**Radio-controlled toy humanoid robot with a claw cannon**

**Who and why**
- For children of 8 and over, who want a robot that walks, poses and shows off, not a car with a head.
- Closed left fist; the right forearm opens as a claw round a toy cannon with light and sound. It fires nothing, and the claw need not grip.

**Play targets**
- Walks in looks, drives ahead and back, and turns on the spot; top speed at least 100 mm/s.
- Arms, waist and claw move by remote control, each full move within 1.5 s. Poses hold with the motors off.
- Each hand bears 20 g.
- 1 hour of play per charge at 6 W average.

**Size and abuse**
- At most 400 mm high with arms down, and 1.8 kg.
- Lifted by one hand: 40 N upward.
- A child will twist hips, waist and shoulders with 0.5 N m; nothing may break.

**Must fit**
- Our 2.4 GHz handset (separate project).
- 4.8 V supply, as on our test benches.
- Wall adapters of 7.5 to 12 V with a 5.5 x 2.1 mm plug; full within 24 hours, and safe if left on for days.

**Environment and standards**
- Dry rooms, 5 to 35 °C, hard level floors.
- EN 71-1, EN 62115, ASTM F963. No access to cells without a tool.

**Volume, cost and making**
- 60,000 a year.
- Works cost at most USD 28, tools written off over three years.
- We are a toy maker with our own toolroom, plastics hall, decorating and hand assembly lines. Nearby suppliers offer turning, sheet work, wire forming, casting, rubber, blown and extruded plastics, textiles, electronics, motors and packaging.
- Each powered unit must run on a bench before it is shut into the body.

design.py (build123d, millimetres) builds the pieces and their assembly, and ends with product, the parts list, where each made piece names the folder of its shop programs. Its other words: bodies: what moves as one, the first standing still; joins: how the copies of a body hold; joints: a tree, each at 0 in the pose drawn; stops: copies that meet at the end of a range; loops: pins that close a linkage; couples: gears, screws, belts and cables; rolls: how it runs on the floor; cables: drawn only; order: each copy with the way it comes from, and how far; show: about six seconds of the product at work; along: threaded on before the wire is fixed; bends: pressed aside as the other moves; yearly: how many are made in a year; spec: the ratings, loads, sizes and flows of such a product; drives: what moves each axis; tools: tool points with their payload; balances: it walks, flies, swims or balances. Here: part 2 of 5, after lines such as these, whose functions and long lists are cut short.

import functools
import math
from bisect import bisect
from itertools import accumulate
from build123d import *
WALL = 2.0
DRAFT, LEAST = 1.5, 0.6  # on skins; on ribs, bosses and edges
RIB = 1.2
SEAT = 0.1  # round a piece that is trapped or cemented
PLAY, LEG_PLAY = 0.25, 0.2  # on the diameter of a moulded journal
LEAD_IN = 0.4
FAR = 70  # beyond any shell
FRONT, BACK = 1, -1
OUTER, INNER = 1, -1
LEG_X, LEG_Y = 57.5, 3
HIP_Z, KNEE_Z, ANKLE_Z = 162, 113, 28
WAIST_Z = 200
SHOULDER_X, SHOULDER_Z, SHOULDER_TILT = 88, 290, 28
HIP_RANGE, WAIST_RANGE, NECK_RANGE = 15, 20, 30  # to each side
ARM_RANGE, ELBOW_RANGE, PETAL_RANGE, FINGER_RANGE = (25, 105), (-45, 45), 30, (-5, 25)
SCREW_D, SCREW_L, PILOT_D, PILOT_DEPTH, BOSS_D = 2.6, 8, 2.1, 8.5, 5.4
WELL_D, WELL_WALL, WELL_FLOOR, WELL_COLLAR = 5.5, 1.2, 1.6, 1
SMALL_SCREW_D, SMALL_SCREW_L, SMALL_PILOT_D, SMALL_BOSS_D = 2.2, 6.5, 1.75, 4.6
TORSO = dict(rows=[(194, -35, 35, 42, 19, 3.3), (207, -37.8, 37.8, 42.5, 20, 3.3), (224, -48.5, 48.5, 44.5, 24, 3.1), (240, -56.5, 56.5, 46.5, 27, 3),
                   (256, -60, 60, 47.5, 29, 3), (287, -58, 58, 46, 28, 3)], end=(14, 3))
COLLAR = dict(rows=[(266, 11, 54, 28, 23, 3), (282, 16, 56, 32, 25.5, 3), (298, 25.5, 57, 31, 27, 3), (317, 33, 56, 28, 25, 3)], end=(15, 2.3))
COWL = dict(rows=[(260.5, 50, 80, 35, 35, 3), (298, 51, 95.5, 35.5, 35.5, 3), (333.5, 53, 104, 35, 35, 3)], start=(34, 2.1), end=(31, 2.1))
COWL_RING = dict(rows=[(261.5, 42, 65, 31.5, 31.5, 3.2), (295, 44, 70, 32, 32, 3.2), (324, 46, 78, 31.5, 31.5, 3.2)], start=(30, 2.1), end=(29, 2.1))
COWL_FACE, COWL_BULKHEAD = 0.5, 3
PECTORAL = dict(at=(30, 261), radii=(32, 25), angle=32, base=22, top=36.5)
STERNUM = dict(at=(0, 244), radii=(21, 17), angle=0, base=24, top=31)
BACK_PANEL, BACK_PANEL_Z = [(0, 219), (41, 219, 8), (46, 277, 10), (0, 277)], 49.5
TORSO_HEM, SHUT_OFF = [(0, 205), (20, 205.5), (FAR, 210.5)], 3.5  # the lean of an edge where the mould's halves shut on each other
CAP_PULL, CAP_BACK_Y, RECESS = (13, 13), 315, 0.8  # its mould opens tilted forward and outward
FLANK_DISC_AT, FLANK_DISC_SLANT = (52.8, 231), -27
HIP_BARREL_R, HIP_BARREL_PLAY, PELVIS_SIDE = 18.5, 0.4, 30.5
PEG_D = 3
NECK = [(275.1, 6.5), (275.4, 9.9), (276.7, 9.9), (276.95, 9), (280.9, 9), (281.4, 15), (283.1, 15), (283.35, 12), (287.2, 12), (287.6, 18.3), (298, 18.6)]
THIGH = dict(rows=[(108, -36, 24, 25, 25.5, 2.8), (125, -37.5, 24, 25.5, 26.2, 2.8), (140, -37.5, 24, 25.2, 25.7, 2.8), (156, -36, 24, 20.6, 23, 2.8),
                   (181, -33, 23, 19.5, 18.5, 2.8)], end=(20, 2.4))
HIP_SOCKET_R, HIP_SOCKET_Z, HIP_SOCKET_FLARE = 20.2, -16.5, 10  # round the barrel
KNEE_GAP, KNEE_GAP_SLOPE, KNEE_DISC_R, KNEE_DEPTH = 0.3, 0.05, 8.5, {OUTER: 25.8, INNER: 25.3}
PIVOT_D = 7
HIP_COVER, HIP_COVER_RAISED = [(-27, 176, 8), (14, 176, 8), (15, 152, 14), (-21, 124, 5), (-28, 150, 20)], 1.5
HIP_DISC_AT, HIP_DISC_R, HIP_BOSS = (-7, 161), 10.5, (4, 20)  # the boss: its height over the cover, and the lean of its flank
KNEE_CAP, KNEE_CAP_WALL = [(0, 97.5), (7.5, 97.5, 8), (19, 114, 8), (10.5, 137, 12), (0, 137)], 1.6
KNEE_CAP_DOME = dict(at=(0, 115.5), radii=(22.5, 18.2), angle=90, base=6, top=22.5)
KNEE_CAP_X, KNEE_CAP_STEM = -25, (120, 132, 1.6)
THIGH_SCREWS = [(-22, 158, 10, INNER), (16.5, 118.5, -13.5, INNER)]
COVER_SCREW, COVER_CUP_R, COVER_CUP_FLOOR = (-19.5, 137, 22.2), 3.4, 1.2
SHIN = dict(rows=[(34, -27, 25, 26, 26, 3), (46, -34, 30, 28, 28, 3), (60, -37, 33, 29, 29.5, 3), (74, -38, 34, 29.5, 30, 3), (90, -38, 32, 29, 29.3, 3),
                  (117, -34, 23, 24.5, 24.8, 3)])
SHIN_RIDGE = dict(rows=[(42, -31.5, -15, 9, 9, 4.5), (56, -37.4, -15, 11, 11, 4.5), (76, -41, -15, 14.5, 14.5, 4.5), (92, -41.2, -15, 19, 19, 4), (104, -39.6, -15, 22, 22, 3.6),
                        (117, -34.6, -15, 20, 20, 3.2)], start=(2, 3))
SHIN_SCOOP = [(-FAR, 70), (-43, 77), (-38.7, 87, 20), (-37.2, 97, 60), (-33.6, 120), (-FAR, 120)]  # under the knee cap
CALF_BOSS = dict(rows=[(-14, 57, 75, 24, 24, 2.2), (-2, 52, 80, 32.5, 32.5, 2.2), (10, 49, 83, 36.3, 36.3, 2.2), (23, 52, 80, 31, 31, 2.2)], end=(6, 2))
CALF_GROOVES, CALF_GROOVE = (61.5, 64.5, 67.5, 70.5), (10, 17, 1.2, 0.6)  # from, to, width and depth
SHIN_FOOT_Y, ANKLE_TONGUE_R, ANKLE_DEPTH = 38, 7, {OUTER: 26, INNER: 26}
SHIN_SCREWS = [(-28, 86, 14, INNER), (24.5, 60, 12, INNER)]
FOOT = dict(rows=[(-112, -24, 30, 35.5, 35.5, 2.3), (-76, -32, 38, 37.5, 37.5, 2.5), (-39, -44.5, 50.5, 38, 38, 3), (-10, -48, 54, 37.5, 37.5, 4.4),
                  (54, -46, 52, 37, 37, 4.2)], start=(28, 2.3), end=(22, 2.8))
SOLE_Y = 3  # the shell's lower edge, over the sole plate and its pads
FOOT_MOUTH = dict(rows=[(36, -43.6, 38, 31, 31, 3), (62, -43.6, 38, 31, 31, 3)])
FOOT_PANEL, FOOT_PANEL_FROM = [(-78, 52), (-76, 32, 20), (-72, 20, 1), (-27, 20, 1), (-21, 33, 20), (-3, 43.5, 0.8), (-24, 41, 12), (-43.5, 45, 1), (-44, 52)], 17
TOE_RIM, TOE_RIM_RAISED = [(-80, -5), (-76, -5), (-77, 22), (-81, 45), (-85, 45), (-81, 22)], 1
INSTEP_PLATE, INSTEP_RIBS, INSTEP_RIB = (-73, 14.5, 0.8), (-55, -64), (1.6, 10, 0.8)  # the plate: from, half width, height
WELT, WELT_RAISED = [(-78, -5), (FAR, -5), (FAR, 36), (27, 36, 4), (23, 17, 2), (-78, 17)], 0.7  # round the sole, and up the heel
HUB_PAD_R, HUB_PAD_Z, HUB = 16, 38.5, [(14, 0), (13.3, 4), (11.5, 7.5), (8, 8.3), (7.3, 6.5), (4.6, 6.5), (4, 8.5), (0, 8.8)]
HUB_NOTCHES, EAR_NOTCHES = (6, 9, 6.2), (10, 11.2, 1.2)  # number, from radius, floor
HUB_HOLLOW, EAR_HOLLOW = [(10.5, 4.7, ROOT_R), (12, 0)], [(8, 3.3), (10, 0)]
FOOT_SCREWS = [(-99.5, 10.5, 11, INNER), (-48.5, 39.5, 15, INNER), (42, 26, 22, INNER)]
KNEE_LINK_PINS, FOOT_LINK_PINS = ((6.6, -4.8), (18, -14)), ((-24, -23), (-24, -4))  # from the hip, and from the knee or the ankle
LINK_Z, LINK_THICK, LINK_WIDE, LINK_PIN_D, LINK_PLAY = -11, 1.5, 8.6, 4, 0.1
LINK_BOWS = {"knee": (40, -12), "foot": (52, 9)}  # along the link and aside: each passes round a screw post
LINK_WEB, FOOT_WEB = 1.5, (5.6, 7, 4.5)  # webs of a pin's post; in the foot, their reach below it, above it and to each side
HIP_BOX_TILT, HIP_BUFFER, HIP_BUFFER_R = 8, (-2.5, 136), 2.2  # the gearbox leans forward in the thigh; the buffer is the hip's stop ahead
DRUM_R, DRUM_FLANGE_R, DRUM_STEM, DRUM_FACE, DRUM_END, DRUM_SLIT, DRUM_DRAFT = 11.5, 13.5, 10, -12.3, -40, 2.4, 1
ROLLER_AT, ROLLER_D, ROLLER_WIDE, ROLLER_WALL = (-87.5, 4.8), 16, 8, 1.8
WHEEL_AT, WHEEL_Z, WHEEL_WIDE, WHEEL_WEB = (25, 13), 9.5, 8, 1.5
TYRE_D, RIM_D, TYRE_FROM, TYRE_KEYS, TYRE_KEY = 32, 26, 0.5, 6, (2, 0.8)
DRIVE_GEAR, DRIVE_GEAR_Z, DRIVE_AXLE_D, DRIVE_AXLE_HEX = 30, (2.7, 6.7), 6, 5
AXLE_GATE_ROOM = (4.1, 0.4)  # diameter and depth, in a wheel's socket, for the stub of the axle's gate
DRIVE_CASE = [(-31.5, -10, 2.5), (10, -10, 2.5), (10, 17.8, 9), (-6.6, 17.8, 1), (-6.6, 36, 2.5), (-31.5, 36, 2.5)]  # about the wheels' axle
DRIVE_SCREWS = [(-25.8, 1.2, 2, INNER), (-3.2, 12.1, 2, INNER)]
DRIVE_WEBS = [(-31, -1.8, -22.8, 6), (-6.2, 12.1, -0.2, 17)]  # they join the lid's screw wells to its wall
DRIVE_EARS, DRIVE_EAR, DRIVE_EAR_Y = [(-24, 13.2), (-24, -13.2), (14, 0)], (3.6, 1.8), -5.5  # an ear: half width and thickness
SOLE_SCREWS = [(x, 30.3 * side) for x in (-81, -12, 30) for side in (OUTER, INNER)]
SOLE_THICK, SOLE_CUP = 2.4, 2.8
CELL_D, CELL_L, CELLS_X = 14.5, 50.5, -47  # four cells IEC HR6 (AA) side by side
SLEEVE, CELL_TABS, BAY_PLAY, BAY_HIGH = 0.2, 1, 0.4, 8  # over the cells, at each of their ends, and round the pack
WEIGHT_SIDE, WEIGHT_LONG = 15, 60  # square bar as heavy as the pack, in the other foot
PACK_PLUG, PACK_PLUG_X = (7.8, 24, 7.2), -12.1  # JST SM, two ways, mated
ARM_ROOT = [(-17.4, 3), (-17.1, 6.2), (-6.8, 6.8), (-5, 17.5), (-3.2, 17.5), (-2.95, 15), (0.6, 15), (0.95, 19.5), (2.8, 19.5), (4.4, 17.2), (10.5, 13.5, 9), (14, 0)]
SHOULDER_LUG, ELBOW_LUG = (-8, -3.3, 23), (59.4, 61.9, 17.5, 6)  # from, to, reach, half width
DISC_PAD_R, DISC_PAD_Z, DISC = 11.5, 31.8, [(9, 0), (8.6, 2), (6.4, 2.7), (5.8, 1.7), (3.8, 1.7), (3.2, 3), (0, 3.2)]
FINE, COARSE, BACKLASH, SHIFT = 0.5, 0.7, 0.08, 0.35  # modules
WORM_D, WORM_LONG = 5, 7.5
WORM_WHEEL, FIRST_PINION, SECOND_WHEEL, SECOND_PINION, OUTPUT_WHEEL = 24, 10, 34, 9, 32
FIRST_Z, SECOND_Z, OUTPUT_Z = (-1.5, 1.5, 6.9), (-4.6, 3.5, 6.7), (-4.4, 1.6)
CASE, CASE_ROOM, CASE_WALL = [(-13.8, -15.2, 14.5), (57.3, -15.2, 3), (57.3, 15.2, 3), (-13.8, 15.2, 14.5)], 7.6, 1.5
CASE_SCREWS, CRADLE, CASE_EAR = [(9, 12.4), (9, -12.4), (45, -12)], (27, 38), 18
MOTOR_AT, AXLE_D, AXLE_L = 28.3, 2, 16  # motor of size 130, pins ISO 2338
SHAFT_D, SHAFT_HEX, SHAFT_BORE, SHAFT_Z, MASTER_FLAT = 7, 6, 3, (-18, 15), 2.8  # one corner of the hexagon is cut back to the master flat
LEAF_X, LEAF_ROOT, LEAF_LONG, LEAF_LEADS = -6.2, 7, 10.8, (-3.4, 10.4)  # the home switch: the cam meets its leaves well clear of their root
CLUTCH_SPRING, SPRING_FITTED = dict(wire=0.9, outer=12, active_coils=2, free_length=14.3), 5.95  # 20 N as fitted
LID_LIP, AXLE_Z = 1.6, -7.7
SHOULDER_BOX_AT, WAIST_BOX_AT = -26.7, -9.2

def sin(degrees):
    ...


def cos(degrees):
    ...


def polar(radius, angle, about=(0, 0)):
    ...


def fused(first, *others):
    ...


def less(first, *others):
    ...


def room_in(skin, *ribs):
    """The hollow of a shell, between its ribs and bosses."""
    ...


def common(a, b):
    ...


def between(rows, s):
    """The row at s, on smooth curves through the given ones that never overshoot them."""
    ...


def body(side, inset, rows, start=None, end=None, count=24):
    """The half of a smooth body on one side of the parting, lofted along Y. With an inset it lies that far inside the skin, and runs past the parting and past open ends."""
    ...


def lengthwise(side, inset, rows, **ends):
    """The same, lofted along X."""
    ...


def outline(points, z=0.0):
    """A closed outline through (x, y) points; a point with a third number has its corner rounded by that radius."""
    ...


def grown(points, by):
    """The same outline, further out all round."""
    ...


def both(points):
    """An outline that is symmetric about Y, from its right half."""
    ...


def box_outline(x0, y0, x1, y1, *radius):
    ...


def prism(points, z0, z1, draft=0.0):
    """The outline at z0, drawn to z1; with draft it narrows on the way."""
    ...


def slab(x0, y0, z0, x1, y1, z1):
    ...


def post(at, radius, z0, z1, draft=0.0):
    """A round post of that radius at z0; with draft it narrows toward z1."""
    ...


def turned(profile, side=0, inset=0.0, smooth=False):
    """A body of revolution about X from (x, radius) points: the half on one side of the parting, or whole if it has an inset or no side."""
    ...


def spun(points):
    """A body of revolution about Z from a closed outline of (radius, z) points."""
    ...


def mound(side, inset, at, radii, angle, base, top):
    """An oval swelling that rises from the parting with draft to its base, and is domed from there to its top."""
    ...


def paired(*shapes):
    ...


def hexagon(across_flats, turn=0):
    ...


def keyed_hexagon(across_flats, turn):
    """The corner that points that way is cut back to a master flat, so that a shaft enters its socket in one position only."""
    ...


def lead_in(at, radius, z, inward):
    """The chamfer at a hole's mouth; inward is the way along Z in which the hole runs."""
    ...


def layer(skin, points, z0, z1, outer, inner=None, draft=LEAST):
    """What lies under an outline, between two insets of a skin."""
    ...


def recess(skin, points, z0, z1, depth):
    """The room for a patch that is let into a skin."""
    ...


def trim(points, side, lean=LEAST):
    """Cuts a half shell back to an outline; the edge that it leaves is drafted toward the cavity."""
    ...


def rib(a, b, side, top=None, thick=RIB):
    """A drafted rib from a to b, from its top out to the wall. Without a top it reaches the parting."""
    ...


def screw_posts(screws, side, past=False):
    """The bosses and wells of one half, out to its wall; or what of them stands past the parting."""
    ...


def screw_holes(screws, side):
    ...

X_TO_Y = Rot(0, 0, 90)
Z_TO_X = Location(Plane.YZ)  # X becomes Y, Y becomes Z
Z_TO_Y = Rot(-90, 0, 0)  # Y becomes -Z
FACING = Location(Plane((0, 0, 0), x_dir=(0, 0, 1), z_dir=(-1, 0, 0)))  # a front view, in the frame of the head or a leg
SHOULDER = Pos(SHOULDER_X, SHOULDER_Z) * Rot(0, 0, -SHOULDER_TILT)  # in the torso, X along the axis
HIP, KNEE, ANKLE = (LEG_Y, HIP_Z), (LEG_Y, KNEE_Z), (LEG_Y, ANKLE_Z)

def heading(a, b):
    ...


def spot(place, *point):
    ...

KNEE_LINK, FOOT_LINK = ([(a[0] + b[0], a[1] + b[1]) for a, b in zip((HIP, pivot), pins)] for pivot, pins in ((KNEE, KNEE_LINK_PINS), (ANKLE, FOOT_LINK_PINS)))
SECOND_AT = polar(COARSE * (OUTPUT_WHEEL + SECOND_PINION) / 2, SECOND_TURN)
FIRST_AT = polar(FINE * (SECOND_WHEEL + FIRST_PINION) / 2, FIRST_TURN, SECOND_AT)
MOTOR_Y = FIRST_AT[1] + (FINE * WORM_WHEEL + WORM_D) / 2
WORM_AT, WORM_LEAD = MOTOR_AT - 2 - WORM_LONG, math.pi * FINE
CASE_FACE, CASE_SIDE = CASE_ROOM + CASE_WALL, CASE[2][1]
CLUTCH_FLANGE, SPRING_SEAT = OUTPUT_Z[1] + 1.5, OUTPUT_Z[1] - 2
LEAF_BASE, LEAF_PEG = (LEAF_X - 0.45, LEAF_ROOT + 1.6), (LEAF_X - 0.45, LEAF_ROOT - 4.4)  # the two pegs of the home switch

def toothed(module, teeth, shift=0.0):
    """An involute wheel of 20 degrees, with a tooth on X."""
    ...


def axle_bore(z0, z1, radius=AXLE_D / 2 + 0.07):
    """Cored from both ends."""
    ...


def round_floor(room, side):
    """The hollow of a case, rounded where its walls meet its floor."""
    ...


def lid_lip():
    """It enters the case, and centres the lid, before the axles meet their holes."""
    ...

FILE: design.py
def make_gear_lid():
    with BuildPart() as lid:
        add(prism(CASE, CASE_ROOM, CASE_FACE))
        add(slab(CRADLE[0] + 0.95, -CASE_EAR, CASE_ROOM, CRADLE[1] - 0.95, CASE_EAR, CASE_FACE))  # ears that key it between two ribs
        add(lid_lip())
        add(post((0, 0), 5.1, CLUTCH_FLANGE + 0.15, CASE_ROOM, -1))
        for at, top in ((FIRST_AT, FIRST_Z[2]), (SECOND_AT, SECOND_Z[2])):
            add(post(at, 2.1, top + 0.15, CASE_ROOM))
            add([post(at, AXLE_D / 2 + 0.03, top, AXLE_Z + AXLE_L + 0.05), lead_in(at, AXLE_D / 2, top + 0.15, 1)], mode=Mode.SUBTRACT)
        add([post(LEAF_BASE, 0.75, CASE_ROOM, CASE_ROOM - 3), post(LEAF_PEG, 0.75, CASE_ROOM, CASE_ROOM - 0.8)])
        add(post(LEAF_LEADS, 1.2, CASE_ROOM, CASE_FACE), mode=Mode.SUBTRACT)  # way out for the switch's leads
        with Locations(*CASE_SCREWS):
            Hole(SMALL_SCREW_D / 2 + 0.1)
        add([axle_bore(CLUTCH_FLANGE, CASE_FACE, SHAFT_D / 2 + 0.1), lead_in((0, 0), SHAFT_D / 2 + 0.1, CLUTCH_FLANGE + 0.15, 1)], mode=Mode.SUBTRACT)
    return lid.part


def make_clutch_spring():
    with BuildPart() as spring:
        with BuildSketch():
            Circle(CLUTCH_SPRING["outer"] / 2)
            Circle(CLUTCH_SPRING["outer"] / 2 - CLUTCH_SPRING["wire"], mode=Mode.SUBTRACT)
        extrude(amount=SPRING_FITTED)
    return spring.part


def make_ring(bore, outside, thick, mouth=0):
    """A shim, or with a mouth a retaining clip."""
    with BuildPart() as ring:
        with BuildSketch():
            Circle(outside / 2)
            Circle(bore / 2, mode=Mode.SUBTRACT)
            if mouth:
                Rectangle(outside, mouth, align=(Align.MIN, Align.CENTER), mode=Mode.SUBTRACT)
        extrude(amount=thick)
    return ring.part


def stop_rib(x0, x1, face, side):
    """A drafted rib that grows from the wall along Z, and ends in a face given by points in Y and Z."""
    (low, tip), *_, (high, _) = face
    profile = [(low - 1, tip), *face, (high + 1, face[-1][1]), (high + 1, FAR), (low - 1, FAR)]
    return common(Z_TO_X * prism([(y, side * z) for y, z in profile], x0 - 1, x1 + 1), prism(box_outline(x0, low, x1, high), side * (tip - 0.01), side * FAR, -LEAST))


def saddle(x, half, depth, reach, side):
    """A rib across X, notched for something that lies in the parting; the notch's mouth is flared."""
    notch = box_outline(x - 2, -half, x + 2, half)
    return less(rib((x, -reach), (x, reach), side), prism(notch, side * depth, -side * 2, -LEAST), prism(notch, side * 4 * LEAD_IN, -side * 1.1, -30))


def cradle(side, half, depth, reach):
    """Two saddles for a gearbox, one on either side of its ears."""
    return [saddle(x, half + 0.05, depth + SEAT, reach, side) for x in CRADLE]


def cradle_walls(side, top):
    """They tie two saddles into a box, and are notched for the ears."""
    y, (x0, x1) = CASE_SIDE + SEAT + RIB / 2, CRADLE
    notch = prism(box_outline(x0 + 0.75, -FAR, x1 - 0.75, FAR), top + side * (CASE_WALL + 0.3), top - side * 3, -LEAST)
    return [less(rib((x0 - 2, hand * y), (x1 + 2.5, hand * y), side), notch) for hand in (1, -1)]


# Bought parts
def make_motor_can():
    with BuildPart() as can:  # size 130; the shaft points along Z
        with BuildSketch():
            Circle(10)
            Rectangle(20, 15, mode=Mode.INTERSECT)
        extrude(amount=-25)
        add([post((0, 0), 3, 0, 1.6), post((0, 0), 5, -25, -27)])
        add([slab(8, y, -25, 8.4, y + 1.5, -27) for y in (1.5, 4)])  # solder tags
        add(post((0, 0), 1.03, 2, -24), mode=Mode.SUBTRACT)
        add(post((0, 0), 6.03, -3.95, -20.05), mode=Mode.SUBTRACT)
    return can.part


def make_motor_rotor():
    with BuildPart() as rotor:
        add([post((0, 0), 1, 9.5, -23.9), post((0, 0), 6, -4, -20)])
    return rotor.part


def make_worm():
    tip, root, slope = WORM_D / 2 + FINE, WORM_D / 2 - 1.3 * FINE, sin(20) / cos(20)
    half = lambda r: 360 * (WORM_LEAD / 4 - BACKLASH / 2 - (r - WORM_D / 2) * slope) / WORM_LEAD
    radii = [root + (tip - root) * k / 5 for k in range(6)]
    flanks = [Edge.make_spline([Vector(polar(r, hand * half(r))) for r in radii]) for hand in (1, -1)]
    lands = [Edge.make_three_point_arc(polar(r, half(r)), polar(r, middle), polar(r, -half(r))) for r, middle in ((tip, 0), (root, 180))]
    with BuildPart() as worm:  # single start, right hand
        add(Solid.extrude_linear_with_rotation(Face(Wire(flanks + lands)), (0, 0, 0), (0, 0, WORM_LONG), 360 * WORM_LONG / WORM_LEAD))
        Hole(0.994)  # pressed on the motor's shaft
    return worm.part


def make_home_switch():
    x, y = LEAF_BASE
    with BuildPart() as switch:
        add(slab(x - 1.3, y - 1.6, CASE_ROOM - 3.9, x + 1.3, y + 1.6, CASE_ROOM))
        add(slab(x - 1.3, LEAF_PEG[1] - 1.4, CASE_ROOM - 0.8, x + 1.3, y, CASE_ROOM))  # its foot
        add([post(at, 0.79, CASE_ROOM, CASE_ROOM - 3.2) for at in (LEAF_BASE, LEAF_PEG)], mode=Mode.SUBTRACT)
        add([slab(LEAF_X - gap, LEAF_ROOT, 4, LEAF_X - gap - 0.2, LEAF_ROOT - LEAF_LONG, 6.5) for gap in (0, 0.6)])
    return switch.part


def make_gearmotor():
    with BuildPart() as motor:  # size N20; the shaft points along Z
        with BuildSketch(Plane.XY.offset(-9)):
            Circle(6)
            Rectangle(12, 10, mode=Mode.INTERSECT)
        extrude(amount=-15)
        add([slab(-6, -5, -9, 6, 5, 0), post((0, 0), 2, 0, 0.7)])
        add([slab(x, -0.15, -24, x + 1.2, 0.15, -25.5) for x in (-4.6, 3.4)])  # solder tags
        add([post((0, 0), 1.53, 1, -8), post((0, 0), 2.53, -1.95, -5.05)], mode=Mode.SUBTRACT)
        add([post((x, 0), 0.8, 0, -2.2) for x in (-4.5, 4.5)], mode=Mode.SUBTRACT)
    return motor.part


def gearmotor_shaft(length, flat):
    with BuildPart() as shaft:
        add([post((0, 0), 1.5, length, -7.9), post((0, 0), 2.5, -2, -5)])
        if flat:
            add(slab(-2, 1, 2, 2, 2, length), mode=Mode.SUBTRACT)
    return shaft.part


def make_tapping_screw(d, length):
    head, high = 0.95 * d, 0.83 * d
    with BuildPart() as screw:
        add(spun([(0, -length), (0.1 * d, -length), (d / 2, 0.8 * d - length), (d / 2, 0), (head, 0), (head, 0.47 * high), (0.65 * head, high), (0, high)]))
        add([Rot(0, 0, turn) * prism(box_outline(-0.5 * d, -0.12 * d, 0.5 * d, 0.12 * d), high, 0.4 * high) for turn in (0, 90)], mode=Mode.SUBTRACT)
    return screw.part


def make_pin(d, length):
    with BuildPart() as pin:
        Cylinder(d / 2, length, align=(Align.CENTER, Align.CENTER, Align.MIN))
        chamfer(pin.edges().filter_by(GeomType.CIRCLE), 0.1 * d)
    return pin.part


def make_insert():
    with BuildPart() as insert:  # knurled brass, M3 x 4
        Cylinder(2, 4, align=(Align.CENTER, Align.CENTER, Align.MAX))
        Hole(1.5)
    return insert.part


def make_machine_screw(d, length, head, high):
    with BuildPart() as screw:  # ISO 7045
        add(spun([(0, -length), (d / 2, -length), (d / 2, 0), (head / 2, 0), (head / 2, 0.45 * high), (0.3 * head, high), (0, high)]))
    return screw.part


def make_nut(bore, across_flats, high):
    with BuildPart() as nut:
        add(prism(hexagon(across_flats), 0, high))
        Hole(bore / 2)
    return nut.part


def make_o_ring(bore, cord):
    with BuildPart() as ring:
        Torus((bore + cord) / 2, cord / 2)
    return ring.part


# Legs
HIP_BOX = Pos(*HIP) * Rot(0, 0, -90 - HIP_BOX_TILT)
LINK_SEAT, LINK_TOP = LINK_Z - 0.2, LINK_Z + LINK_THICK
PACK = (4 * CELL_D + 2 * SLEEVE, CELL_D + 2 * SLEEVE, CELL_L + 2 * CELL_TABS)
BAY = box_outline(CELLS_X - PACK[0] / 2 - BAY_PLAY, -PACK[2] / 2 - BAY_PLAY, CELLS_X + PACK[0] / 2 + BAY_PLAY, PACK[2] / 2 + BAY_PLAY)
CELLS_TOP, WEIGHT_X = SOLE_Y + PACK[1], CELLS_X + CELL_D / 2


def knee_gap(hand, side):
    """All that lies beyond the knee's seam, for the link on the other side of it."""
    x, y = KNEE
    edge = [(x + dx, y + hand * (KNEE_GAP + KNEE_GAP_SLOPE * abs(dx))) for dx in (-FAR, 0, FAR)]
    return trim([*edge, (x + FAR, y - hand * 30), (x - FAR, y - hand * 30)], side)


@functools.cache
def thigh_body(side, inset=0.0):
    return body(side, inset, **THIGH)


@functools.cache
def thigh_skin(side, inset=0.0):
    if side == OUTER:
        return thigh_body(side, inset)
    socket = post(HIP, HIP_SOCKET_R + inset, HIP_SOCKET_Z + inset, -30, -HIP_SOCKET_FLARE)
    barrel = post(HIP, HIP_BARREL_R - inset, abs(inset) / 4, PELVIS_SIDE - LEG_X + 0.5 + inset, DRUM_DRAFT if inset else LEAST)
    return fused(less(thigh_body(side, inset), socket), barrel)


def hip_bearing():
    """The drum's way through the barrel."""
    return post(HIP, DRUM_R + LEG_PLAY / 2, HIP_SOCKET_Z + WALL, -30, DRUM_DRAFT)


def knee_cap_stem(grow=0.0):
    low, high, thick = KNEE_CAP_STEM
    return prism(box_outline(-thick / 2 - grow, low - grow, thick / 2 + grow, high + grow), -KNEE_CAP_X + 1 - grow, -KNEE_CAP_X + 21, -LEAST)


def thigh_notches(side):
    return [FACING * knee_cap_stem(SEAT / 2), post(KNEE, ANKLE_TONGUE_R + 0.5, side * (KNEE_DEPTH[side] - 2.2), -side, -LEAST)]


def cover_screw_seat(grow=0.0):
    level = COVER_SCREW[2]
    return [post(COVER_SCREW, COVER_CUP_R + SEAT + grow, level - grow, FAR, -LEAST), post(COVER_SCREW, SMALL_PILOT_D / 2 + 0.03 + grow, level, level - SMALL_SCREW_L + 0.5 - grow, LEAST)]


@functools.cache
def thigh_half(side):
    depth = KNEE_DEPTH[side]
    if side == INNER:  # a rib lies against the gearbox, and ends in the buffer, which is webbed to the hip's socket
        ribs = [rib((HIP_BUFFER[0], 123), HIP_BUFFER, side, -CASE_FACE - SEAT, 1.5), post(HIP_BUFFER, HIP_BUFFER_R, LINK_SEAT, -FAR, -LEAST),
                rib(HIP_BUFFER, (HIP_BUFFER[0], HIP_Z - HIP_SOCKET_R), side, HIP_SOCKET_Z + WALL - 0.3, 2 * HIP_BUFFER_R - 0.4),
                post(HIP, DRUM_FLANGE_R - 0.1, HIP_SOCKET_Z + WALL, -FAR, -DRUM_DRAFT)]
    else:  # a cradle and two ribs hold the gearbox; the knee cap's stem is cemented on the other three
        ribs = [HIP_BOX * r for r in cradle(side, CASE_SIDE, CASE_FACE, 21)]
        ribs += [post(COVER_SCREW, radius, COVER_SCREW[2] - low, FAR, -LEAST) for radius, low in ((COVER_CUP_R + RIB, 1.5), (SMALL_BOSS_D / 2, SMALL_SCREW_L + 0.5))]
        ribs += [HIP_BOX * rib((15, hand * (CASE_SIDE + 0.2)), (15, hand * 21), side) for hand in (1, -1)]
        ribs += [rib((-40, y), (KNEE_CAP_X - 2, y), side, 0.3, 1.5) for y in (KNEE_CAP_STEM[0] + 1.2, sum(KNEE_CAP_STEM[:2]) / 2, KNEE_CAP_STEM[1] - 1.2)]
    with BuildPart() as half:
        add(thigh_skin(side))
        add(room_in(thigh_skin(side, WALL), *ribs, *screw_posts(THIGH_SCREWS, side)), mode=Mode.SUBTRACT)
        add([knee_gap(1, side), *thigh_notches(side)], mode=Mode.SUBTRACT)
        add(screw_posts(THIGH_SCREWS, side, past=True))
        knee_disc = [(0, depth - 5), (PIVOT_D / 2 - 0.4, depth - 5), (PIVOT_D / 2, depth - 4.6), (PIVOT_D / 2, depth - 2.2), (KNEE_DISC_R, depth - 2.2),
                     (KNEE_DISC_R - 0.1, depth + 2, 1.5), (2.8, depth + 2), (2, depth + 1), (0, depth + 1)]
        add(Pos(*KNEE) * Rot(0, 0, -90) * spun([(r, side * z, *corner) for r, z, *corner in knee_disc]))
        add([*screw_holes(THIGH_SCREWS, side), post(KNEE, 1.9, side * (depth + 1), side * (depth - 3.5), 1)], mode=Mode.SUBTRACT)
        add([hip_bearing(), lead_in(HIP, DRUM_R + LEG_PLAY / 2, HIP_SOCKET_Z + WALL, -1)] if side == INNER else [post(HIP_DISC_AT, PEG_D / 2 + 0.05, 12, FAR), *cover_screw_seat()], mode=Mode.SUBTRACT)
    return half.part


def make_left_outer_thigh():
    return thigh_half(OUTER)


def make_left_inner_thigh():
    return thigh_half(INNER)


def mirrored(piece, plane=Plane.XY):
    with BuildPart() as other:
        add(mirror(piece, plane, mode=Mode.PRIVATE))
    return other.part


def make_right_outer_thigh():
    return mirrored(thigh_half(OUTER))


def make_right_inner_thigh():
    return mirrored(thigh_half(INNER))


def hip_boss(inset=0.0):
    high, lean = HIP_BOSS
    top = between(THIGH["rows"], HIP_DISC_AT[1])[4] + HIP_COVER_RAISED + high
    cone = post(HIP_DISC_AT, HIP_DISC_R - inset + (top - 14) * sin(lean) / cos(lean), 14, 35, lean)
    return common(cone, thigh_body(OUTER, inset - HIP_COVER_RAISED - high))


@functools.cache
def make_left_hip_cover():
    skin = functools.partial(thigh_body, OUTER)
    with BuildPart() as cover:
        add([layer(skin, HIP_COVER, 13, 40, -HIP_COVER_RAISED), hip_boss()])
        add(less(less(post(HIP_DISC_AT, HIP_DISC_R - 3, 13, 40, -LEAST), post(HIP_DISC_AT, HIP_DISC_R - 4.2, 13, 40, LEAST)), skin(0.5 - HIP_COVER_RAISED - HIP_BOSS[0])), mode=Mode.SUBTRACT)
        add([skin(-SEAT), hip_boss(HIP_COVER_RAISED)], mode=Mode.SUBTRACT)
        add(common(post(COVER_SCREW, COVER_CUP_R, COVER_SCREW[2], 40, -LEAST), skin(-HIP_COVER_RAISED / 2)))
        add([post(COVER_SCREW, SMALL_BOSS_D / 2 - 0.1, COVER_SCREW[2] + COVER_CUP_FLOOR, FAR, -LEAST), post(COVER_SCREW, SMALL_SCREW_D / 2 + 0.1, 0, FAR)], mode=Mode.SUBTRACT)
        add(common(post(HIP_DISC_AT, PEG_D / 2 - 0.05, 18, 40, -LEAST), hip_boss(HIP_COVER_RAISED / 2)))
    return cover.part


def make_right_hip_cover():
    return mirrored(make_left_hip_cover())


@functools.cache
def knee_cap_skin(inset=0.0):
    return Pos(0, 0, -KNEE_CAP_X) * mound(1, inset, **KNEE_CAP_DOME)


def knee_cap_hollow(inset):
    return layer(knee_cap_skin, grown(both(KNEE_CAP), -inset), -KNEE_CAP_X + 1 - inset / 4, FAR, inset)


def knee_cap_seat(grow=0.0):
    """The thigh's front, and the room in which the shin swings."""
    rows = [(y, a0, a1, max(depths), max(depths), fullness) for y, a0, a1, *depths, fullness in THIGH["rows"][:4]]
    rows = [(90, -41.2, 24, 31, 31, 3), (111, -38.6, 24, 29.3, 29.3, 2.9), *((y, a0 - SEAT, *rest) for y, a0, *rest in rows[1:])]
    return [FACING.inverse() * body(side, -grow, rows) for side in (OUTER, INNER)]


def make_knee_cap():
    """Drawn as seen from the front."""
    spine = rib((0, KNEE_CAP[0][1] - 1), (0, KNEE_CAP_STEM[0] + 1), FRONT, -KNEE_CAP_X + 8)  # stiffens the lip that hangs over the shin
    with BuildPart() as cap:
        add(less(knee_cap_hollow(0), less(knee_cap_hollow(KNEE_CAP_WALL), spine), *knee_cap_seat()))
        add(common(knee_cap_stem(), knee_cap_skin(KNEE_CAP_WALL / 2)))
    return cap.part


def calf_boss(side, inset=0.0):
    return lengthwise(side, inset, **CALF_BOSS)


@functools.cache
def shin_skin(side, inset=0.0):
    ridge = less(body(side, inset, **SHIN_RIDGE), Pos(inset, 0) * prism(SHIN_SCOOP, -side * 2, side * 30, -DRAFT))
    return fused(body(side, inset, **SHIN), calf_boss(side, inset), ridge)


def calf_grooves(side):
    start, end, wide, deep = CALF_GROOVE
    floor = calf_boss(side, deep)
    return [less(prism(box_outline(start, y - wide / 2, end, y + wide / 2), side * 29, side * 40, -LEAST), floor) for y in CALF_GROOVES]


def ankle_tongue(grow=0.0):
    return grown(box_outline(LEG_Y - ANKLE_TONGUE_R, ANKLE_Z - ANKLE_TONGUE_R, LEG_Y + ANKLE_TONGUE_R, SHIN_FOOT_Y + 4, ANKLE_TONGUE_R - 0.2), grow)


def link_pin(at, *webs):
    """A pin on a post, which webs to these points tie to the inner wall."""
    return [post(at, LINK_PIN_D / 2 + 0.6, LINK_SEAT, -FAR, -LEAST), post(at, LINK_PIN_D / 2, LINK_SEAT, LINK_TOP + 0.1),
            *(rib(a, b, INNER, LINK_SEAT - 0.3, LINK_WEB) for a, b in webs)]


def shin_trims(side):
    return [knee_gap(-1, side), trim(box_outline(-FAR, 0, FAR, SHIN_FOOT_Y), side)]


@functools.cache
def shin_half(side):
    depth, low, (x, y) = KNEE_DEPTH[side], ANKLE_DEPTH[side], KNEE_LINK[1]
    ribs = [post(KNEE, KNEE_DISC_R + 2.4, side * (depth - 4.4), side * FAR, -LEAST), prism(ankle_tongue(), side * (low - WALL), side * FAR, -LEAST)]
    ribs += link_pin((x, y), ((x, y - 10), (x, y + 8)), ((x - 5, y), (FAR, y))) if side == INNER else [rib((x - 3, y), (x + 3, y), side, LINK_TOP + 0.3)]
    with BuildPart() as half:
        add(shin_skin(side))
        add(room_in(shin_skin(side, WALL), *ribs, *screw_posts(SHIN_SCREWS, side)), mode=Mode.SUBTRACT)
        add([*shin_trims(side), post(KNEE, KNEE_DISC_R + 0.4, side * (depth - 2.4), side * FAR, -LEAST)], mode=Mode.SUBTRACT)
        add([post(KNEE, ANKLE_TONGUE_R, side * (depth - 4.4), side * (depth - 2.4)), prism(ankle_tongue(), side * (low - WALL), side * low)])
        add(calf_grooves(side), mode=Mode.SUBTRACT)
        add(screw_posts(SHIN_SCREWS, side, past=True))
        if side == OUTER:  # keeps the link on its pin
            add(common(ribs[-1], slab(-FAR, 0, -FAR, FAR, HIP_Z, 0)))
        add([*screw_holes(SHIN_SCREWS, side), *(post(at, (PIVOT_D + LEG_PLAY) / 2, side * 12, side * FAR) for at in (KNEE, ANKLE))], mode=Mode.SUBTRACT)
    return half.part


def make_left_outer_shin():
    return shin_half(OUTER)


def make_left_inner_shin():
    return shin_half(INNER)


def make_right_outer_shin():
    return mirrored(shin_half(OUTER))


def make_right_inner_shin():
    return mirrored(shin_half(INNER))


@functools.cache
def foot_body(side, inset=0.0):
    return lengthwise(side, inset, **FOOT, count=30)


@functools.cache
def foot_skin(side, inset=0.0):
    arch = box_outline(LEG_Y - HUB_PAD_R, -HUB_PAD_R, LEG_Y + HUB_PAD_R, ANKLE_Z + HUB_PAD_R, HUB_PAD_R - 0.5)
    pad = post(ANKLE, HUB_PAD_R - inset, side * (HUB_PAD_Z - inset), side * 20, -8) if inset else prism(arch, side * HUB_PAD_Z, side * 20, -8)
    return fused(foot_body(side, inset), pad)


def foot_trim(side):
    return trim(box_outline(-2 * FAR, -FAR, FAR, SOLE_Y), side)


def foot_notches(side):
    """The mouth for the shin; its ends lean, for the mould's halves shut on each other above them."""
    (low, toe, heel, *_), (high, *_) = FOOT_MOUTH["rows"]
    return [common(body(side, -0.1, **FOOT_MOUTH, count=3), prism(box_outline(toe, low - 5, heel, high + 5), -side * 0.1, side * 35, SHUT_OFF))]


def sole_screw_holes(side):
    return [Pos(x, SOLE_Y, z) * Z_TO_Y * post((0, 0), PILOT_D / 2 + 0.07, -1, SOLE_CUP + PILOT_DEPTH - 1, LEAST) for x, z in SOLE_SCREWS if z * side > 0]


@functools.cache
def foot_half(side):
    skin, low, (x, y) = functools.partial(foot_body, side), ANKLE_DEPTH[side], FOOT_LINK[1]
    ribs = [post(ANKLE, 5.3, side * (low + 0.2), side * FAR, -1), post(ANKLE, PIVOT_D / 2, side * (low + 0.2), side * (low - 2.7))]
    ribs += [post(ROLLER_AT, 1.95, side * (ROLLER_WIDE / 2 + 0.2), side * FAR, -LEAST)]
    ribs += [rib(ROLLER_AT, (ROLLER_AT[0], FAR), side, side * (ROLLER_WIDE / 2 + 0.6))]  # a web carries the roller's post up into the roof
    ribs += [prism(box_outline(at - 2.4, SOLE_Y + SOLE_CUP + 0.1, at + 2.4, SOLE_Y + SOLE_CUP + PILOT_DEPTH), z - side * 2.4, side * FAR, -LEAST) for at, z in SOLE_SCREWS if z * side > 0]
    ribs += [rib((at, CELLS_TOP + BAY_PLAY), (at, 32), side, side * 14, 1.5) for at in (CELLS_X - 1.5 * CELL_D, WEIGHT_X)]  # they hold down the pack or the weight
    ribs += [rib((PACK_PLUG_X, SOLE_Y + PACK_PLUG[2] + 0.5), (PACK_PLUG_X, SOLE_Y + PACK_PLUG[2] + 5), side, side * 7, 1.5)]
    if side == INNER:  # the foot link's post holds the robot upright: it has cross webs, and a rib spreads its load up and down the wall
        below, above, aside = FOOT_WEB
        ribs += link_pin((x, y), ((x, y - below), (x, y + above)), ((x - aside, y), (x + aside, y)))
        ribs += [rib((x, SOLE_Y + 0.3), (x, FOOT_MOUTH["rows"][0][0]), side, BAY[0][1] - RIB - 0.6, LINK_WEB + 0.3)]
    else:
        ribs += [rib((x - 3, y), (x + 3, y), side, LINK_TOP + 0.3)]
    with BuildPart() as half:
        add(foot_skin(side))
        add(layer(skin, TOE_RIM, 0, side * FAR, -TOE_RIM_RAISED))
        add(layer(skin, WELT, 0, side * FAR, -WELT_RAISED))
        add(layer(skin, box_outline(INSTEP_PLATE[0], 20, -30, FAR), 0, side * INSTEP_PLATE[1], -INSTEP_PLATE[2]))
        for at in INSTEP_RIBS:
            add(layer(skin, box_outline(at, 21, at + INSTEP_RIB[0], FAR), 0, side * INSTEP_RIB[1], -INSTEP_PLATE[2] - INSTEP_RIB[2]))
        add(room_in(foot_skin(side, WALL), *ribs, *screw_posts(FOOT_SCREWS, side)), mode=Mode.SUBTRACT)
        add(recess(skin, grown(FOOT_PANEL, SEAT), side * (FOOT_PANEL_FROM - SEAT), side * FAR, RECESS), mode=Mode.SUBTRACT)
        add([foot_trim(side), *foot_notches(side)], mode=Mode.SUBTRACT)
        add(screw_posts(FOOT_SCREWS, side, past=True))
        if side == OUTER:  # keeps the link on its pin
            add(common(ribs[-1], slab(-FAR, 0, -FAR, FAR, FAR, 0)))
        add(post(ANKLE, PEG_D / 2 + 0.05, HUB_PAD_Z, low - 1, LEAST) if side == OUTER else post(ANKLE, 2, side * (low - 3), side * (HUB_PAD_Z - WALL), LEAST), mode=Mode.SUBTRACT)
        add([*screw_holes(FOOT_SCREWS, side), *sole_screw_holes(side)], mode=Mode.SUBTRACT)
        add([post(ROLLER_AT, AXLE_D / 2 + 0.02, side * (AXLE_L / 2 + 0.1), 0, -LEAST), lead_in(ROLLER_AT, AXLE_D / 2, side * (ROLLER_WIDE / 2 + 0.2), side)], mode=Mode.SUBTRACT)
    return half.part


def make_left_outer_foot():
    return foot_half(OUTER)


def make_left_inner_foot():
    return foot_half(INNER)


def make_right_outer_foot():
    return mirrored(foot_half(OUTER))


def make_right_inner_foot():
    return mirrored(foot_half(INNER))

@functools.cache
def foot_panel(side):
    with BuildPart() as panel:
        add(layer(functools.partial(foot_body, side), FOOT_PANEL, side * FOOT_PANEL_FROM, side * FAR, -0.6, RECESS - SEAT, -LEAST))
        if side == INNER:
            add(post(FOOT_SCREWS[1], WELL_D / 2 + 0.3, 0, -FAR, -LEAST), mode=Mode.SUBTRACT)
    return panel.part


def make_left_outer_panel():
    return foot_panel(OUTER)


def make_left_inner_panel():
    return foot_panel(INNER)


def make_right_outer_panel():
    return mirrored(foot_panel(OUTER))


def make_right_inner_panel():
    return mirrored(foot_panel(INNER))


def pegged_cap(profile, peg, hollow=(), notches=None):
    """A turned cap with a peg under its middle. Its hollow runs from the peg out to the rim."""
    with BuildPart() as cap:
        hollow = [(PEG_D / 2 + 0.05, hollow[0][1]), *hollow] if hollow else [(PEG_D / 2, 0)]
        add(spun([(0, -peg), (PEG_D / 2 - 0.4, -peg), (PEG_D / 2 - 0.06, 0.4 - peg), *hollow, *profile]))
        if notches:
            count, radius, floor = notches
            with PolarLocations(0, count):
                add(prism(box_outline(radius, -0.6, 20, 0.6), floor, 12, -3), mode=Mode.SUBTRACT)
    return cap.part


def make_ankle_hub():
    return pegged_cap(HUB, 5, HUB_HOLLOW, HUB_NOTCHES)


def sole_outline():
    (toe, *_), *_, (heel, *_) = FOOT["rows"]
    return [(toe + 1.5, -36.2, 31), (heel - 1.5, -36, 22), (heel - 1.5, 36, 22), (toe + 1.5, 36.2, 31)]


def sole_windows():
    """For the roller and the two wheels."""
    chord, (x, y) = math.sqrt((TYRE_D / 2) ** 2 - (WHEEL_AT[1] - SOLE_Y) ** 2), ROLLER_AT
    wheels = [box_outline(WHEEL_AT[0] - chord, side * (WHEEL_Z + 0.2), WHEEL_AT[0] + chord, side * (WHEEL_Z + WHEEL_WIDE), 0.5) for side in (OUTER, INNER)]
    return [prism(grown(window, 0.6), 1, -SOLE_THICK) for window in (box_outline(x - ROLLER_D / 2, -ROLLER_WIDE / 2, x + ROLLER_D / 2, ROLLER_WIDE / 2, 0.5), *wheels)]


def make_sole():
    """Z is up, from the shell's edge. It carries the wheel drive, and the built-in pack in its bay or the weight across the bay."""
    pocket = grown(box_outline(WEIGHT_X - WEIGHT_SIDE / 2, -WEIGHT_LONG / 2, WEIGHT_X + WEIGHT_SIDE / 2, WEIGHT_LONG / 2), 2 * SEAT)
    plug = grown(box_outline(PACK_PLUG_X - PACK_PLUG[0] / 2, -PACK_PLUG[1] / 2, PACK_PLUG_X + PACK_PLUG[0] / 2, PACK_PLUG[1] / 2), 2 * SEAT)
    with BuildPart() as sole:
        add(prism(sole_outline(), 0, -SOLE_THICK, 10))
        add(less(prism(grown(plug, RIB), 0, 2.5), prism(plug, 0, 2.5)))
        add([prism(grown(room, RIB + 0.1), 0, BAY_HIGH, LEAST) for room in (BAY, pocket)])
        add([prism(room, 0, BAY_HIGH, -LEAST) for room in (BAY, pocket)], mode=Mode.SUBTRACT)
        add(sole_windows(), mode=Mode.SUBTRACT)
        for at in SOLE_SCREWS:
            add(post(at, WELL_D / 2 + WELL_WALL, 0, SOLE_CUP, DRAFT))
            add([post(at, WELL_D / 2, -SOLE_THICK, SOLE_CUP - WELL_FLOOR, LEAST), post(at, SCREW_D / 2 + 0.15, 0, SOLE_CUP)], mode=Mode.SUBTRACT)
        for at in DRIVE_BOSSES:
            add(post(at, SMALL_BOSS_D / 2, DRIVE_BOSS_HIGH, 0, -DRAFT))
            add([post(at, SMALL_PILOT_D / 2 + 0.03, DRIVE_BOSS_HIGH, -1, LEAST), lead_in(at, SMALL_PILOT_D / 2, DRIVE_BOSS_HIGH, -1)], mode=Mode.SUBTRACT)
    return sole.part


def make_roller():
    r, z, hub = ROLLER_D / 2, ROLLER_WIDE / 2, AXLE_D / 2 + ROLLER_WALL
    with BuildPart() as roller:
        add(spun([(0, -z), (r - 0.15, -z, 0.5), (r, 0), (r - 0.15, z, 0.5), (0, z)]))
        for side in (1, -1):
            web = side * ROLLER_WALL / 2
            add(spun([(hub, side * z), (r - ROLLER_WALL, side * z), (r - ROLLER_WALL - 0.1, web, 0.8), (hub + 0.1, web, 0.8)]), mode=Mode.SUBTRACT)
        add(axle_bore(-z, z), mode=Mode.SUBTRACT)
    return roller.part


# Wheel drive, about the wheels' axle: the gearboxes' worm stage and one spur stage, 72 to 1
DRIVE_FIRST = (-FINE * (DRIVE_GEAR + FIRST_PINION) / 2, 0)
WORM_STAGE = Pos(*DRIVE_FIRST) * Rot(0, 0, 90) * Pos(-FIRST_AT[0], -FIRST_AT[1])
DRIVE_BOSSES, DRIVE_BOSS_HIGH = [(WHEEL_AT[0] + x, z) for x, z in DRIVE_EARS], WHEEL_AT[1] + DRIVE_EAR_Y - SOLE_Y
RIM_WIDE = WHEEL_WIDE - WHEEL_WEB


def drive_room(side, wall=CASE_WALL):
    return prism(grown(DRIVE_CASE, -wall), 0, side * (CASE_FACE - wall), 0.7)


def drive_lead_notch():
    return WORM_STAGE * prism(box_outline(CASE[1][0] - 2.5, MOTOR_Y - 9.9, CASE[1][0] + 1, MOTOR_Y - 6.6), 0, 6, 3)


def rear_ear_slot(side):
    x, slot = DRIVE_EARS[2][0], SMALL_SCREW_D / 2 + 0.1
    return prism(box_outline(x - slot, DRIVE_EAR_Y - SEAT, x + slot, DRIVE_EAR_Y + DRIVE_EAR[1] + SEAT), side * slot, -side, -SHUT_OFF)


def drive_ears(side):
    """One beside the motor, and half of the one behind the wheels. Their screws lie in slots, which need no slide."""
    (x, z), _, (rear, _) = DRIVE_EARS
    (half, thick), slot = DRIVE_EAR, SMALL_SCREW_D / 2 + 0.1
    low, high = DRIVE_EAR_Y, DRIVE_EAR_Y + thick
    beside = less(prism(box_outline(x - half, low, x + half, high), side * CASE_ROOM, side * (z + half), LEAST), prism(box_outline(x - slot, low - 1, x + slot, high + 1), side * (z - slot), side * FAR, -LEAST))
    behind = less(prism(box_outline(DRIVE_CASE[1][0] - 1, low, rear + half, high), 0, side * half, LEAST), rear_ear_slot(side))
    return [beside, behind]


def drive_half(side):
    gear, pinion = (DRIVE_GEAR_Z[1], FIRST_Z[2]) if side == OUTER else (-DRIVE_GEAR_Z[1], FIRST_Z[0])
    ribs = [post((0, 0), DRIVE_AXLE_D / 2 + 1.6, gear + side * 0.15, side * FAR, -1), post(DRIVE_FIRST, 2.1, pinion + side * 0.15, side * FAR, -1)]
    for x0, x1, y0, radius in ((MOTOR_AT - 1.5, MOTOR_AT - 0.15, MOTOR_Y - 4.1, 3.05), (MOTOR_AT + 25.15, CASE[1][0] - 1, MOTOR_Y - 6.3, 5.05)):  # saddles of the motor
        ribs.append(WORM_STAGE * less(prism(box_outline(x0, y0, x1, MOTOR_Y + 15), 0, side * CASE_FACE, -LEAST), Pos(0, MOTOR_Y) * turned([(x0 - 1, radius), (x1 + 1, radius)])))
    ribs += [prism(box_outline(*web), 0, -CASE_FACE, -LEAST) for web in DRIVE_WEBS if side == INNER]
    with BuildPart() as half:
        add([prism(DRIVE_CASE, 0, side * CASE_FACE, 0.7), *drive_ears(side)])
        add(less(round_floor(drive_room(side), side), *ribs, *screw_posts(DRIVE_SCREWS, side)), mode=Mode.SUBTRACT)
        add(screw_posts(DRIVE_SCREWS, side, past=True))
        add([*screw_holes(DRIVE_SCREWS, side), *([drive_lead_notch()] if side == OUTER else [])], mode=Mode.SUBTRACT)
        add([post(DRIVE_FIRST, AXLE_D / 2 + 0.02, pinion, side * (AXLE_L / 2 + 0.05)), lead_in(DRIVE_FIRST, AXLE_D / 2, pinion + side * 0.15, side)], mode=Mode.SUBTRACT)
        add([post((0, 0), (DRIVE_AXLE_D + PLAY) / 2, gear, side * CASE_FACE), lead_in((0, 0), (DRIVE_AXLE_D + PLAY) / 2, gear + side * 0.15, side)], mode=Mode.SUBTRACT)
    return half.part


def make_drive_case():
    return drive_half(OUTER)


def make_drive_lid():
    return drive_half(INNER)


def make_drive_axle():
    """A hexagon at each end turns a wheel, and its bore takes the wheels' screws."""
    teeth, end = toothed(FINE, DRIVE_GEAR, -SHIFT), WHEEL_Z + RIM_WIDE
    with BuildPart() as axle:
        with BuildSketch(Plane.XY.offset(DRIVE_GEAR_Z[0])):
            add(teeth)
        extrude(amount=DRIVE_GEAR_Z[1] - DRIVE_GEAR_Z[0])
        for hand in (1, -1):
            add(post((0, 0), DRIVE_AXLE_D / 2 + 0.08, DRIVE_GEAR_Z[0], hand * (WHEEL_Z - SEAT), LEAST))
            add(prism(hexagon(DRIVE_AXLE_HEX), hand * (WHEEL_Z - SEAT), hand * (end - LEAD_IN), LEAST))
            add(prism(hexagon(DRIVE_AXLE_HEX - 0.13), hand * (end - LEAD_IN), hand * end, 10))
        add(axle_bore(-end, end, PILOT_D / 2 - 0.13), mode=Mode.SUBTRACT)
    return axle.part


def rim(grow=0.0):
    """A wheel's rim, with the slots that the tyre's keys sit in."""
    wide, deep = TYRE_KEY
    slot = prism(box_outline(RIM_D / 2 - deep + grow, grow - wide / 2, RIM_D, wide / 2 - grow), RIM_WIDE, 0, -LEAST)
    return less(post((0, 0), RIM_D / 2 + grow, RIM_WIDE, TYRE_FROM, LEAST), *(Rot(0, 0, 360 * k / TYRE_KEYS) * slot for k in range(TYRE_KEYS)))


def make_wheel():
    """Z points outward, from the end of its hub."""
    hub, inside = DRIVE_AXLE_HEX / 2 + ROLLER_WALL, RIM_D / 2 - TYRE_KEY[1] - RIB
    with BuildPart() as wheel:
        with BuildSketch(Plane.XY.offset(RIM_WIDE)):  # web, and flange for the tyre
            Circle((RIM_D + TYRE_D) / 4)
        extrude(amount=WHEEL_WEB)
        add([rim(), post((0, 0), hub, 0, RIM_WIDE, -1)])
        add(spun([(hub, 0), (inside, 0), (inside - 0.1, RIM_WIDE, 0.8), (hub + 0.2, RIM_WIDE, 0.8)]), mode=Mode.SUBTRACT)
        add([prism(hexagon(DRIVE_AXLE_HEX + SEAT), 0, RIM_WIDE, LEAST), prism(grown(hexagon(DRIVE_AXLE_HEX), LEAD_IN), 0, LEAD_IN, 45)], mode=Mode.SUBTRACT)
        add(post((0, 0), AXLE_GATE_ROOM[0] / 2, RIM_WIDE - 1, RIM_WIDE + AXLE_GATE_ROOM[1], LEAST), mode=Mode.SUBTRACT)
        Hole(SCREW_D / 2 + 0.15)
    return wheel.part


def make_tyre():
    with BuildPart() as tyre:
        add(spun([(0, TYRE_FROM), (TYRE_D / 2 - 0.1, TYRE_FROM, 0.8), (TYRE_D / 2, (TYRE_FROM + RIM_WIDE) / 2), (TYRE_D / 2 - 0.1, RIM_WIDE, 0.8), (0, RIM_WIDE)]))
        add(rim(-0.03), mode=Mode.SUBTRACT)
    return tyre.part


def make_counterweight():
    with BuildPart() as bar:
        Box(WEIGHT_SIDE, WEIGHT_SIDE, WEIGHT_LONG)
    return bar.part


def make_battery():
    with BuildPart() as pack:  # four AA cells in one sleeve
        with BuildSketch():
            SlotOverall(*PACK[:2])
        extrude(amount=PACK[2] / 2, both=True)
    return pack.part


def make_pack_plug():
    with BuildPart() as plug:
        Box(*PACK_PLUG, align=(Align.CENTER, Align.CENTER, Align.MIN))
    return plug.part


def link_outline(pins, bow):
    """A strip that is bent in its own plane, with a round end about each pin."""
    half, end, radius = LINK_WIDE / 2, (math.dist(*pins), 0), LINK_WIDE / 2 - 0.2
    rise, fall = heading((0, 0), bow), heading(bow, end)
    corners = [[(*polar(half * math.sqrt(2), turn + way, at), radius) for way in (-45, 45)] for at, turn in (((0, 0), rise + 180), (end, fall))]
    knee = [(*polar(hand * half / cos((rise - fall) / 2), (rise + fall) / 2 + 90, bow), 10) for hand in (-1, 1)]
    return [*corners[0], knee[0], *corners[1], knee[1]]


def leg_link(pins, bow):
    with BuildPart() as link:
        with BuildSketch():
            add(Face(outline(link_outline(pins, bow))))
            with Locations((0, 0), (math.dist(*pins), 0)):
                Circle((LINK_PIN_D + LINK_PLAY) / 2, mode=Mode.SUBTRACT)
        extrude(amount=LINK_THICK / 2, both=True)
    return link.part


def make_knee_link():
    return leg_link(KNEE_LINK, LINK_BOWS["knee"])


def make_foot_link():
    return leg_link(FOOT_LINK, LINK_BOWS["foot"])


DRUM_HOOK = (box_outline(-3, DRUM_STEM / 2 - 0.2, 3, DRUM_STEM / 2 + 2.5), PELVIS_SIDE - LEG_X - WALL - 0.3)
DRUM_CABLE_WAY = box_outline(-3.6, -DRUM_FLANGE_R - 5, 3.4, -DRUM_STEM / 2 - 0.1, 2)  # open to the rim, so that the leads pass under the knee link
CRANK = Rot(0, 0, heading((0, 0), FOOT_LINK_PINS[0]))


def crank_outline():
    """Along X, out to the foot link's pin. At the ends of the hip's range one edge lies on the thigh's upper screw post, the other on its buffer."""
    (x, y, level, _), reach, deep = THIGH_SCREWS[0], math.hypot(*FOOT_LINK_PINS[0]), WALL - DRUM_FACE
    well, buffer = (spot(CRANK.inverse() * Rot(0, 0, turn), at[0] - HIP[0], at[1] - HIP[1]) for at, turn in (((x, y), HIP_RANGE), (HIP_BUFFER, -HIP_RANGE)))
    edge = well[1] + WELL_D / 2 + WELL_WALL + (level + WELL_COLLAR + deep) * sin(LEAST) + 0.02
    slope, end = 15, reach + LINK_WIDE / 2 - 0.5
    touch = polar(HIP_BUFFER_R + (deep + LINK_SEAT) * sin(LEAST) + 0.02, -90 - slope, buffer)
    along = lambda x: (x, touch[1] - (x - touch[0]) * sin(slope) / cos(slope))
    return [(DRUM_STEM, edge), (end, edge, 3), (*along(end), 3), along(DRUM_FLANGE_R + 1), (DRUM_STEM, DRUM_STEM / 2)]


def hook_window():
    """For the mould's pin that forms the back of the hook: it leans where it shuts on the core, and runs straight along the stem."""
    hook, hook_z = DRUM_HOOK
    return common(prism(hook, hook_z, 0, -SHUT_OFF), prism(box_outline(-DRUM_R, hook[0][1], DRUM_R, DRUM_R), hook_z, 0, -LEAST))


@functools.cache
def make_left_hip_drum():
    """Keyed into the pelvis: the thigh turns on it, the gearbox's shaft stands in it, and both links hang from it. The leg's leads are laid in through its slit."""
    back, end, (hook, hook_z) = DRUM_FACE - WALL, PELVIS_SIDE - LEG_X + SEAT, DRUM_HOOK
    taper = (back - end) * sin(DRUM_DRAFT)
    slit = slab(-DRUM_SLIT / 2, -DRUM_FLANGE_R, back, DRUM_SLIT / 2, -DRUM_STEM / 2 - 1, DRUM_END)
    with BuildPart() as drum:
        add(spun([(0, DRUM_FACE), (DRUM_FLANGE_R, DRUM_FACE), (DRUM_FLANGE_R, back), (DRUM_R, back), (DRUM_R - taper, end + 0.3), (DRUM_R - taper - 0.3, end),
                  (DRUM_R - 1.8 + taper, end), (DRUM_R - 1.8, back), (0, back)]))
        add(prism(box_outline(-DRUM_STEM / 2, -DRUM_STEM / 2, DRUM_STEM / 2, DRUM_STEM / 2), back, DRUM_END, LEAST))
        add(prism(box_outline(hook[0][0], DRUM_STEM / 2 - 1, *hook[2]), hook_z, hook_z - 2.5))
        add([CRANK * prism(crank_outline(), back, LINK_SEAT), post(KNEE_LINK_PINS[0], LINK_PIN_D / 2 + 0.8, DRUM_FACE, LINK_SEAT)])
        socket = keyed_hexagon(SHAFT_HEX - 0.1, 90 - HIP_BOX_TILT)
        add([hook_window(), prism(DRUM_CABLE_WAY, LINK_SEAT, back), slit, prism(socket, DRUM_FACE, DRUM_END, LEAST)], mode=Mode.SUBTRACT)
        add(prism(grown(socket, LEAD_IN), DRUM_FACE, DRUM_FACE - LEAD_IN - 0.05, 45), mode=Mode.SUBTRACT)
        for pins in (KNEE_LINK_PINS, FOOT_LINK_PINS):
            add(post(pins[0], LINK_PIN_D / 2, LINK_SEAT, LINK_TOP + 0.2))
    return drum.part


def make_right_hip_drum():
    return mirrored(make_left_hip_drum())


# Torso
SHOULDER_BOX = SHOULDER * Pos(SHOULDER_BOX_AT, 0) * Location(Plane((0, 0, 0), x_dir=(0, -1, 0), z_dir=(-1, 0, 0)))
WAIST_BOX = Pos(0, WAIST_Z, WAIST_BOX_AT) * Rot(0, 0, 90)
FLANK_DISC = Pos(*FLANK_DISC_AT) * Rot(0, 0, FLANK_DISC_SLANT) * Z_TO_X
CAP_FRAME = Pos(SHOULDER_X, SHOULDER_Z) * Rot(0, 0, -CAP_PULL[1]) * Rot(CAP_PULL[0] - 90, 0, 0)
PANEL_INSIDE = WALL - BACK_PANEL_Z


@functools.cache
def torso_body(side, inset=0.0):
    return body(side, inset, **TORSO)


@functools.cache
def cowl_body(side, inset=0.0):
    return body(side, inset, **COWL)


@functools.cache
def collar_body(side, inset=0.0):
    return body(side, inset, **COLLAR)


@functools.cache
def torso_skin(side, inset=0.0):
    face = SHOULDER * trim(box_outline(COWL_FACE - inset * COWL_BULKHEAD / WALL, -28, 30, 30), side)
    shoulder = fused(less(cowl_body(side, inset), face), body(side, inset, **COWL_RING), collar_body(side, inset))
    if side == FRONT:
        relief = [mound(side, inset, **STERNUM), *paired(mound(side, inset, **PECTORAL))]
    else:
        panel, edge = grown(both(BACK_PANEL), -inset), BACK_PANEL_Z - 3 - 0.6 * inset
        relief = [fused(prism(panel, inset / 4, -edge, DRAFT), prism(grown(panel, -edge * math.tan(math.radians(DRAFT))), -edge, inset - BACK_PANEL_Z, 45))]
    pad = [] if inset else paired(Pos(*FLANK_DISC_AT) * Rot(0, 0, FLANK_DISC_SLANT) * less(turned([(-3.4, DISC[0][0] + 0.2), (1, DISC[0][0] - 0.3)], side), trim(box_outline(0, -12, 3, 12), side)))
    return fused(torso_body(side, inset), *relief, *paired(shoulder), *pad)


def torso_hem(side):
    return trim(both([*TORSO_HEM, (FAR, WAIST_Z - 20)]), side, SHUT_OFF)


def torso_notches(side):
    """They end in a cone outside, where the mould's halves shut on each other."""
    neck, journal = NECK[7][1] + PLAY / 2, ARM_ROOT[5][1] + PLAY / 2
    return [X_TO_Y * turned([(280, neck), (288, neck), (290, 0)]),
            *paired(SHOULDER * turned([(-5, journal), (1, journal), (journal, 0)]), FLANK_DISC * post((0, 0), PEG_D / 2 + 0.05, -4, 3))]


def shoulder_stop(side):
    """The arm's lug meets the back when the arm hangs, and the chest when it is raised."""
    start, _, reach = SHOULDER_LUG
    y, z = (0.5 - reach, 0.03) if side == BACK else (reach * cos(180 - ARM_RANGE[1]) + 0.07, reach - 4)
    return stop_rib(start + 0.5, -1.5, [(y, z), (y + 4, z)], side)
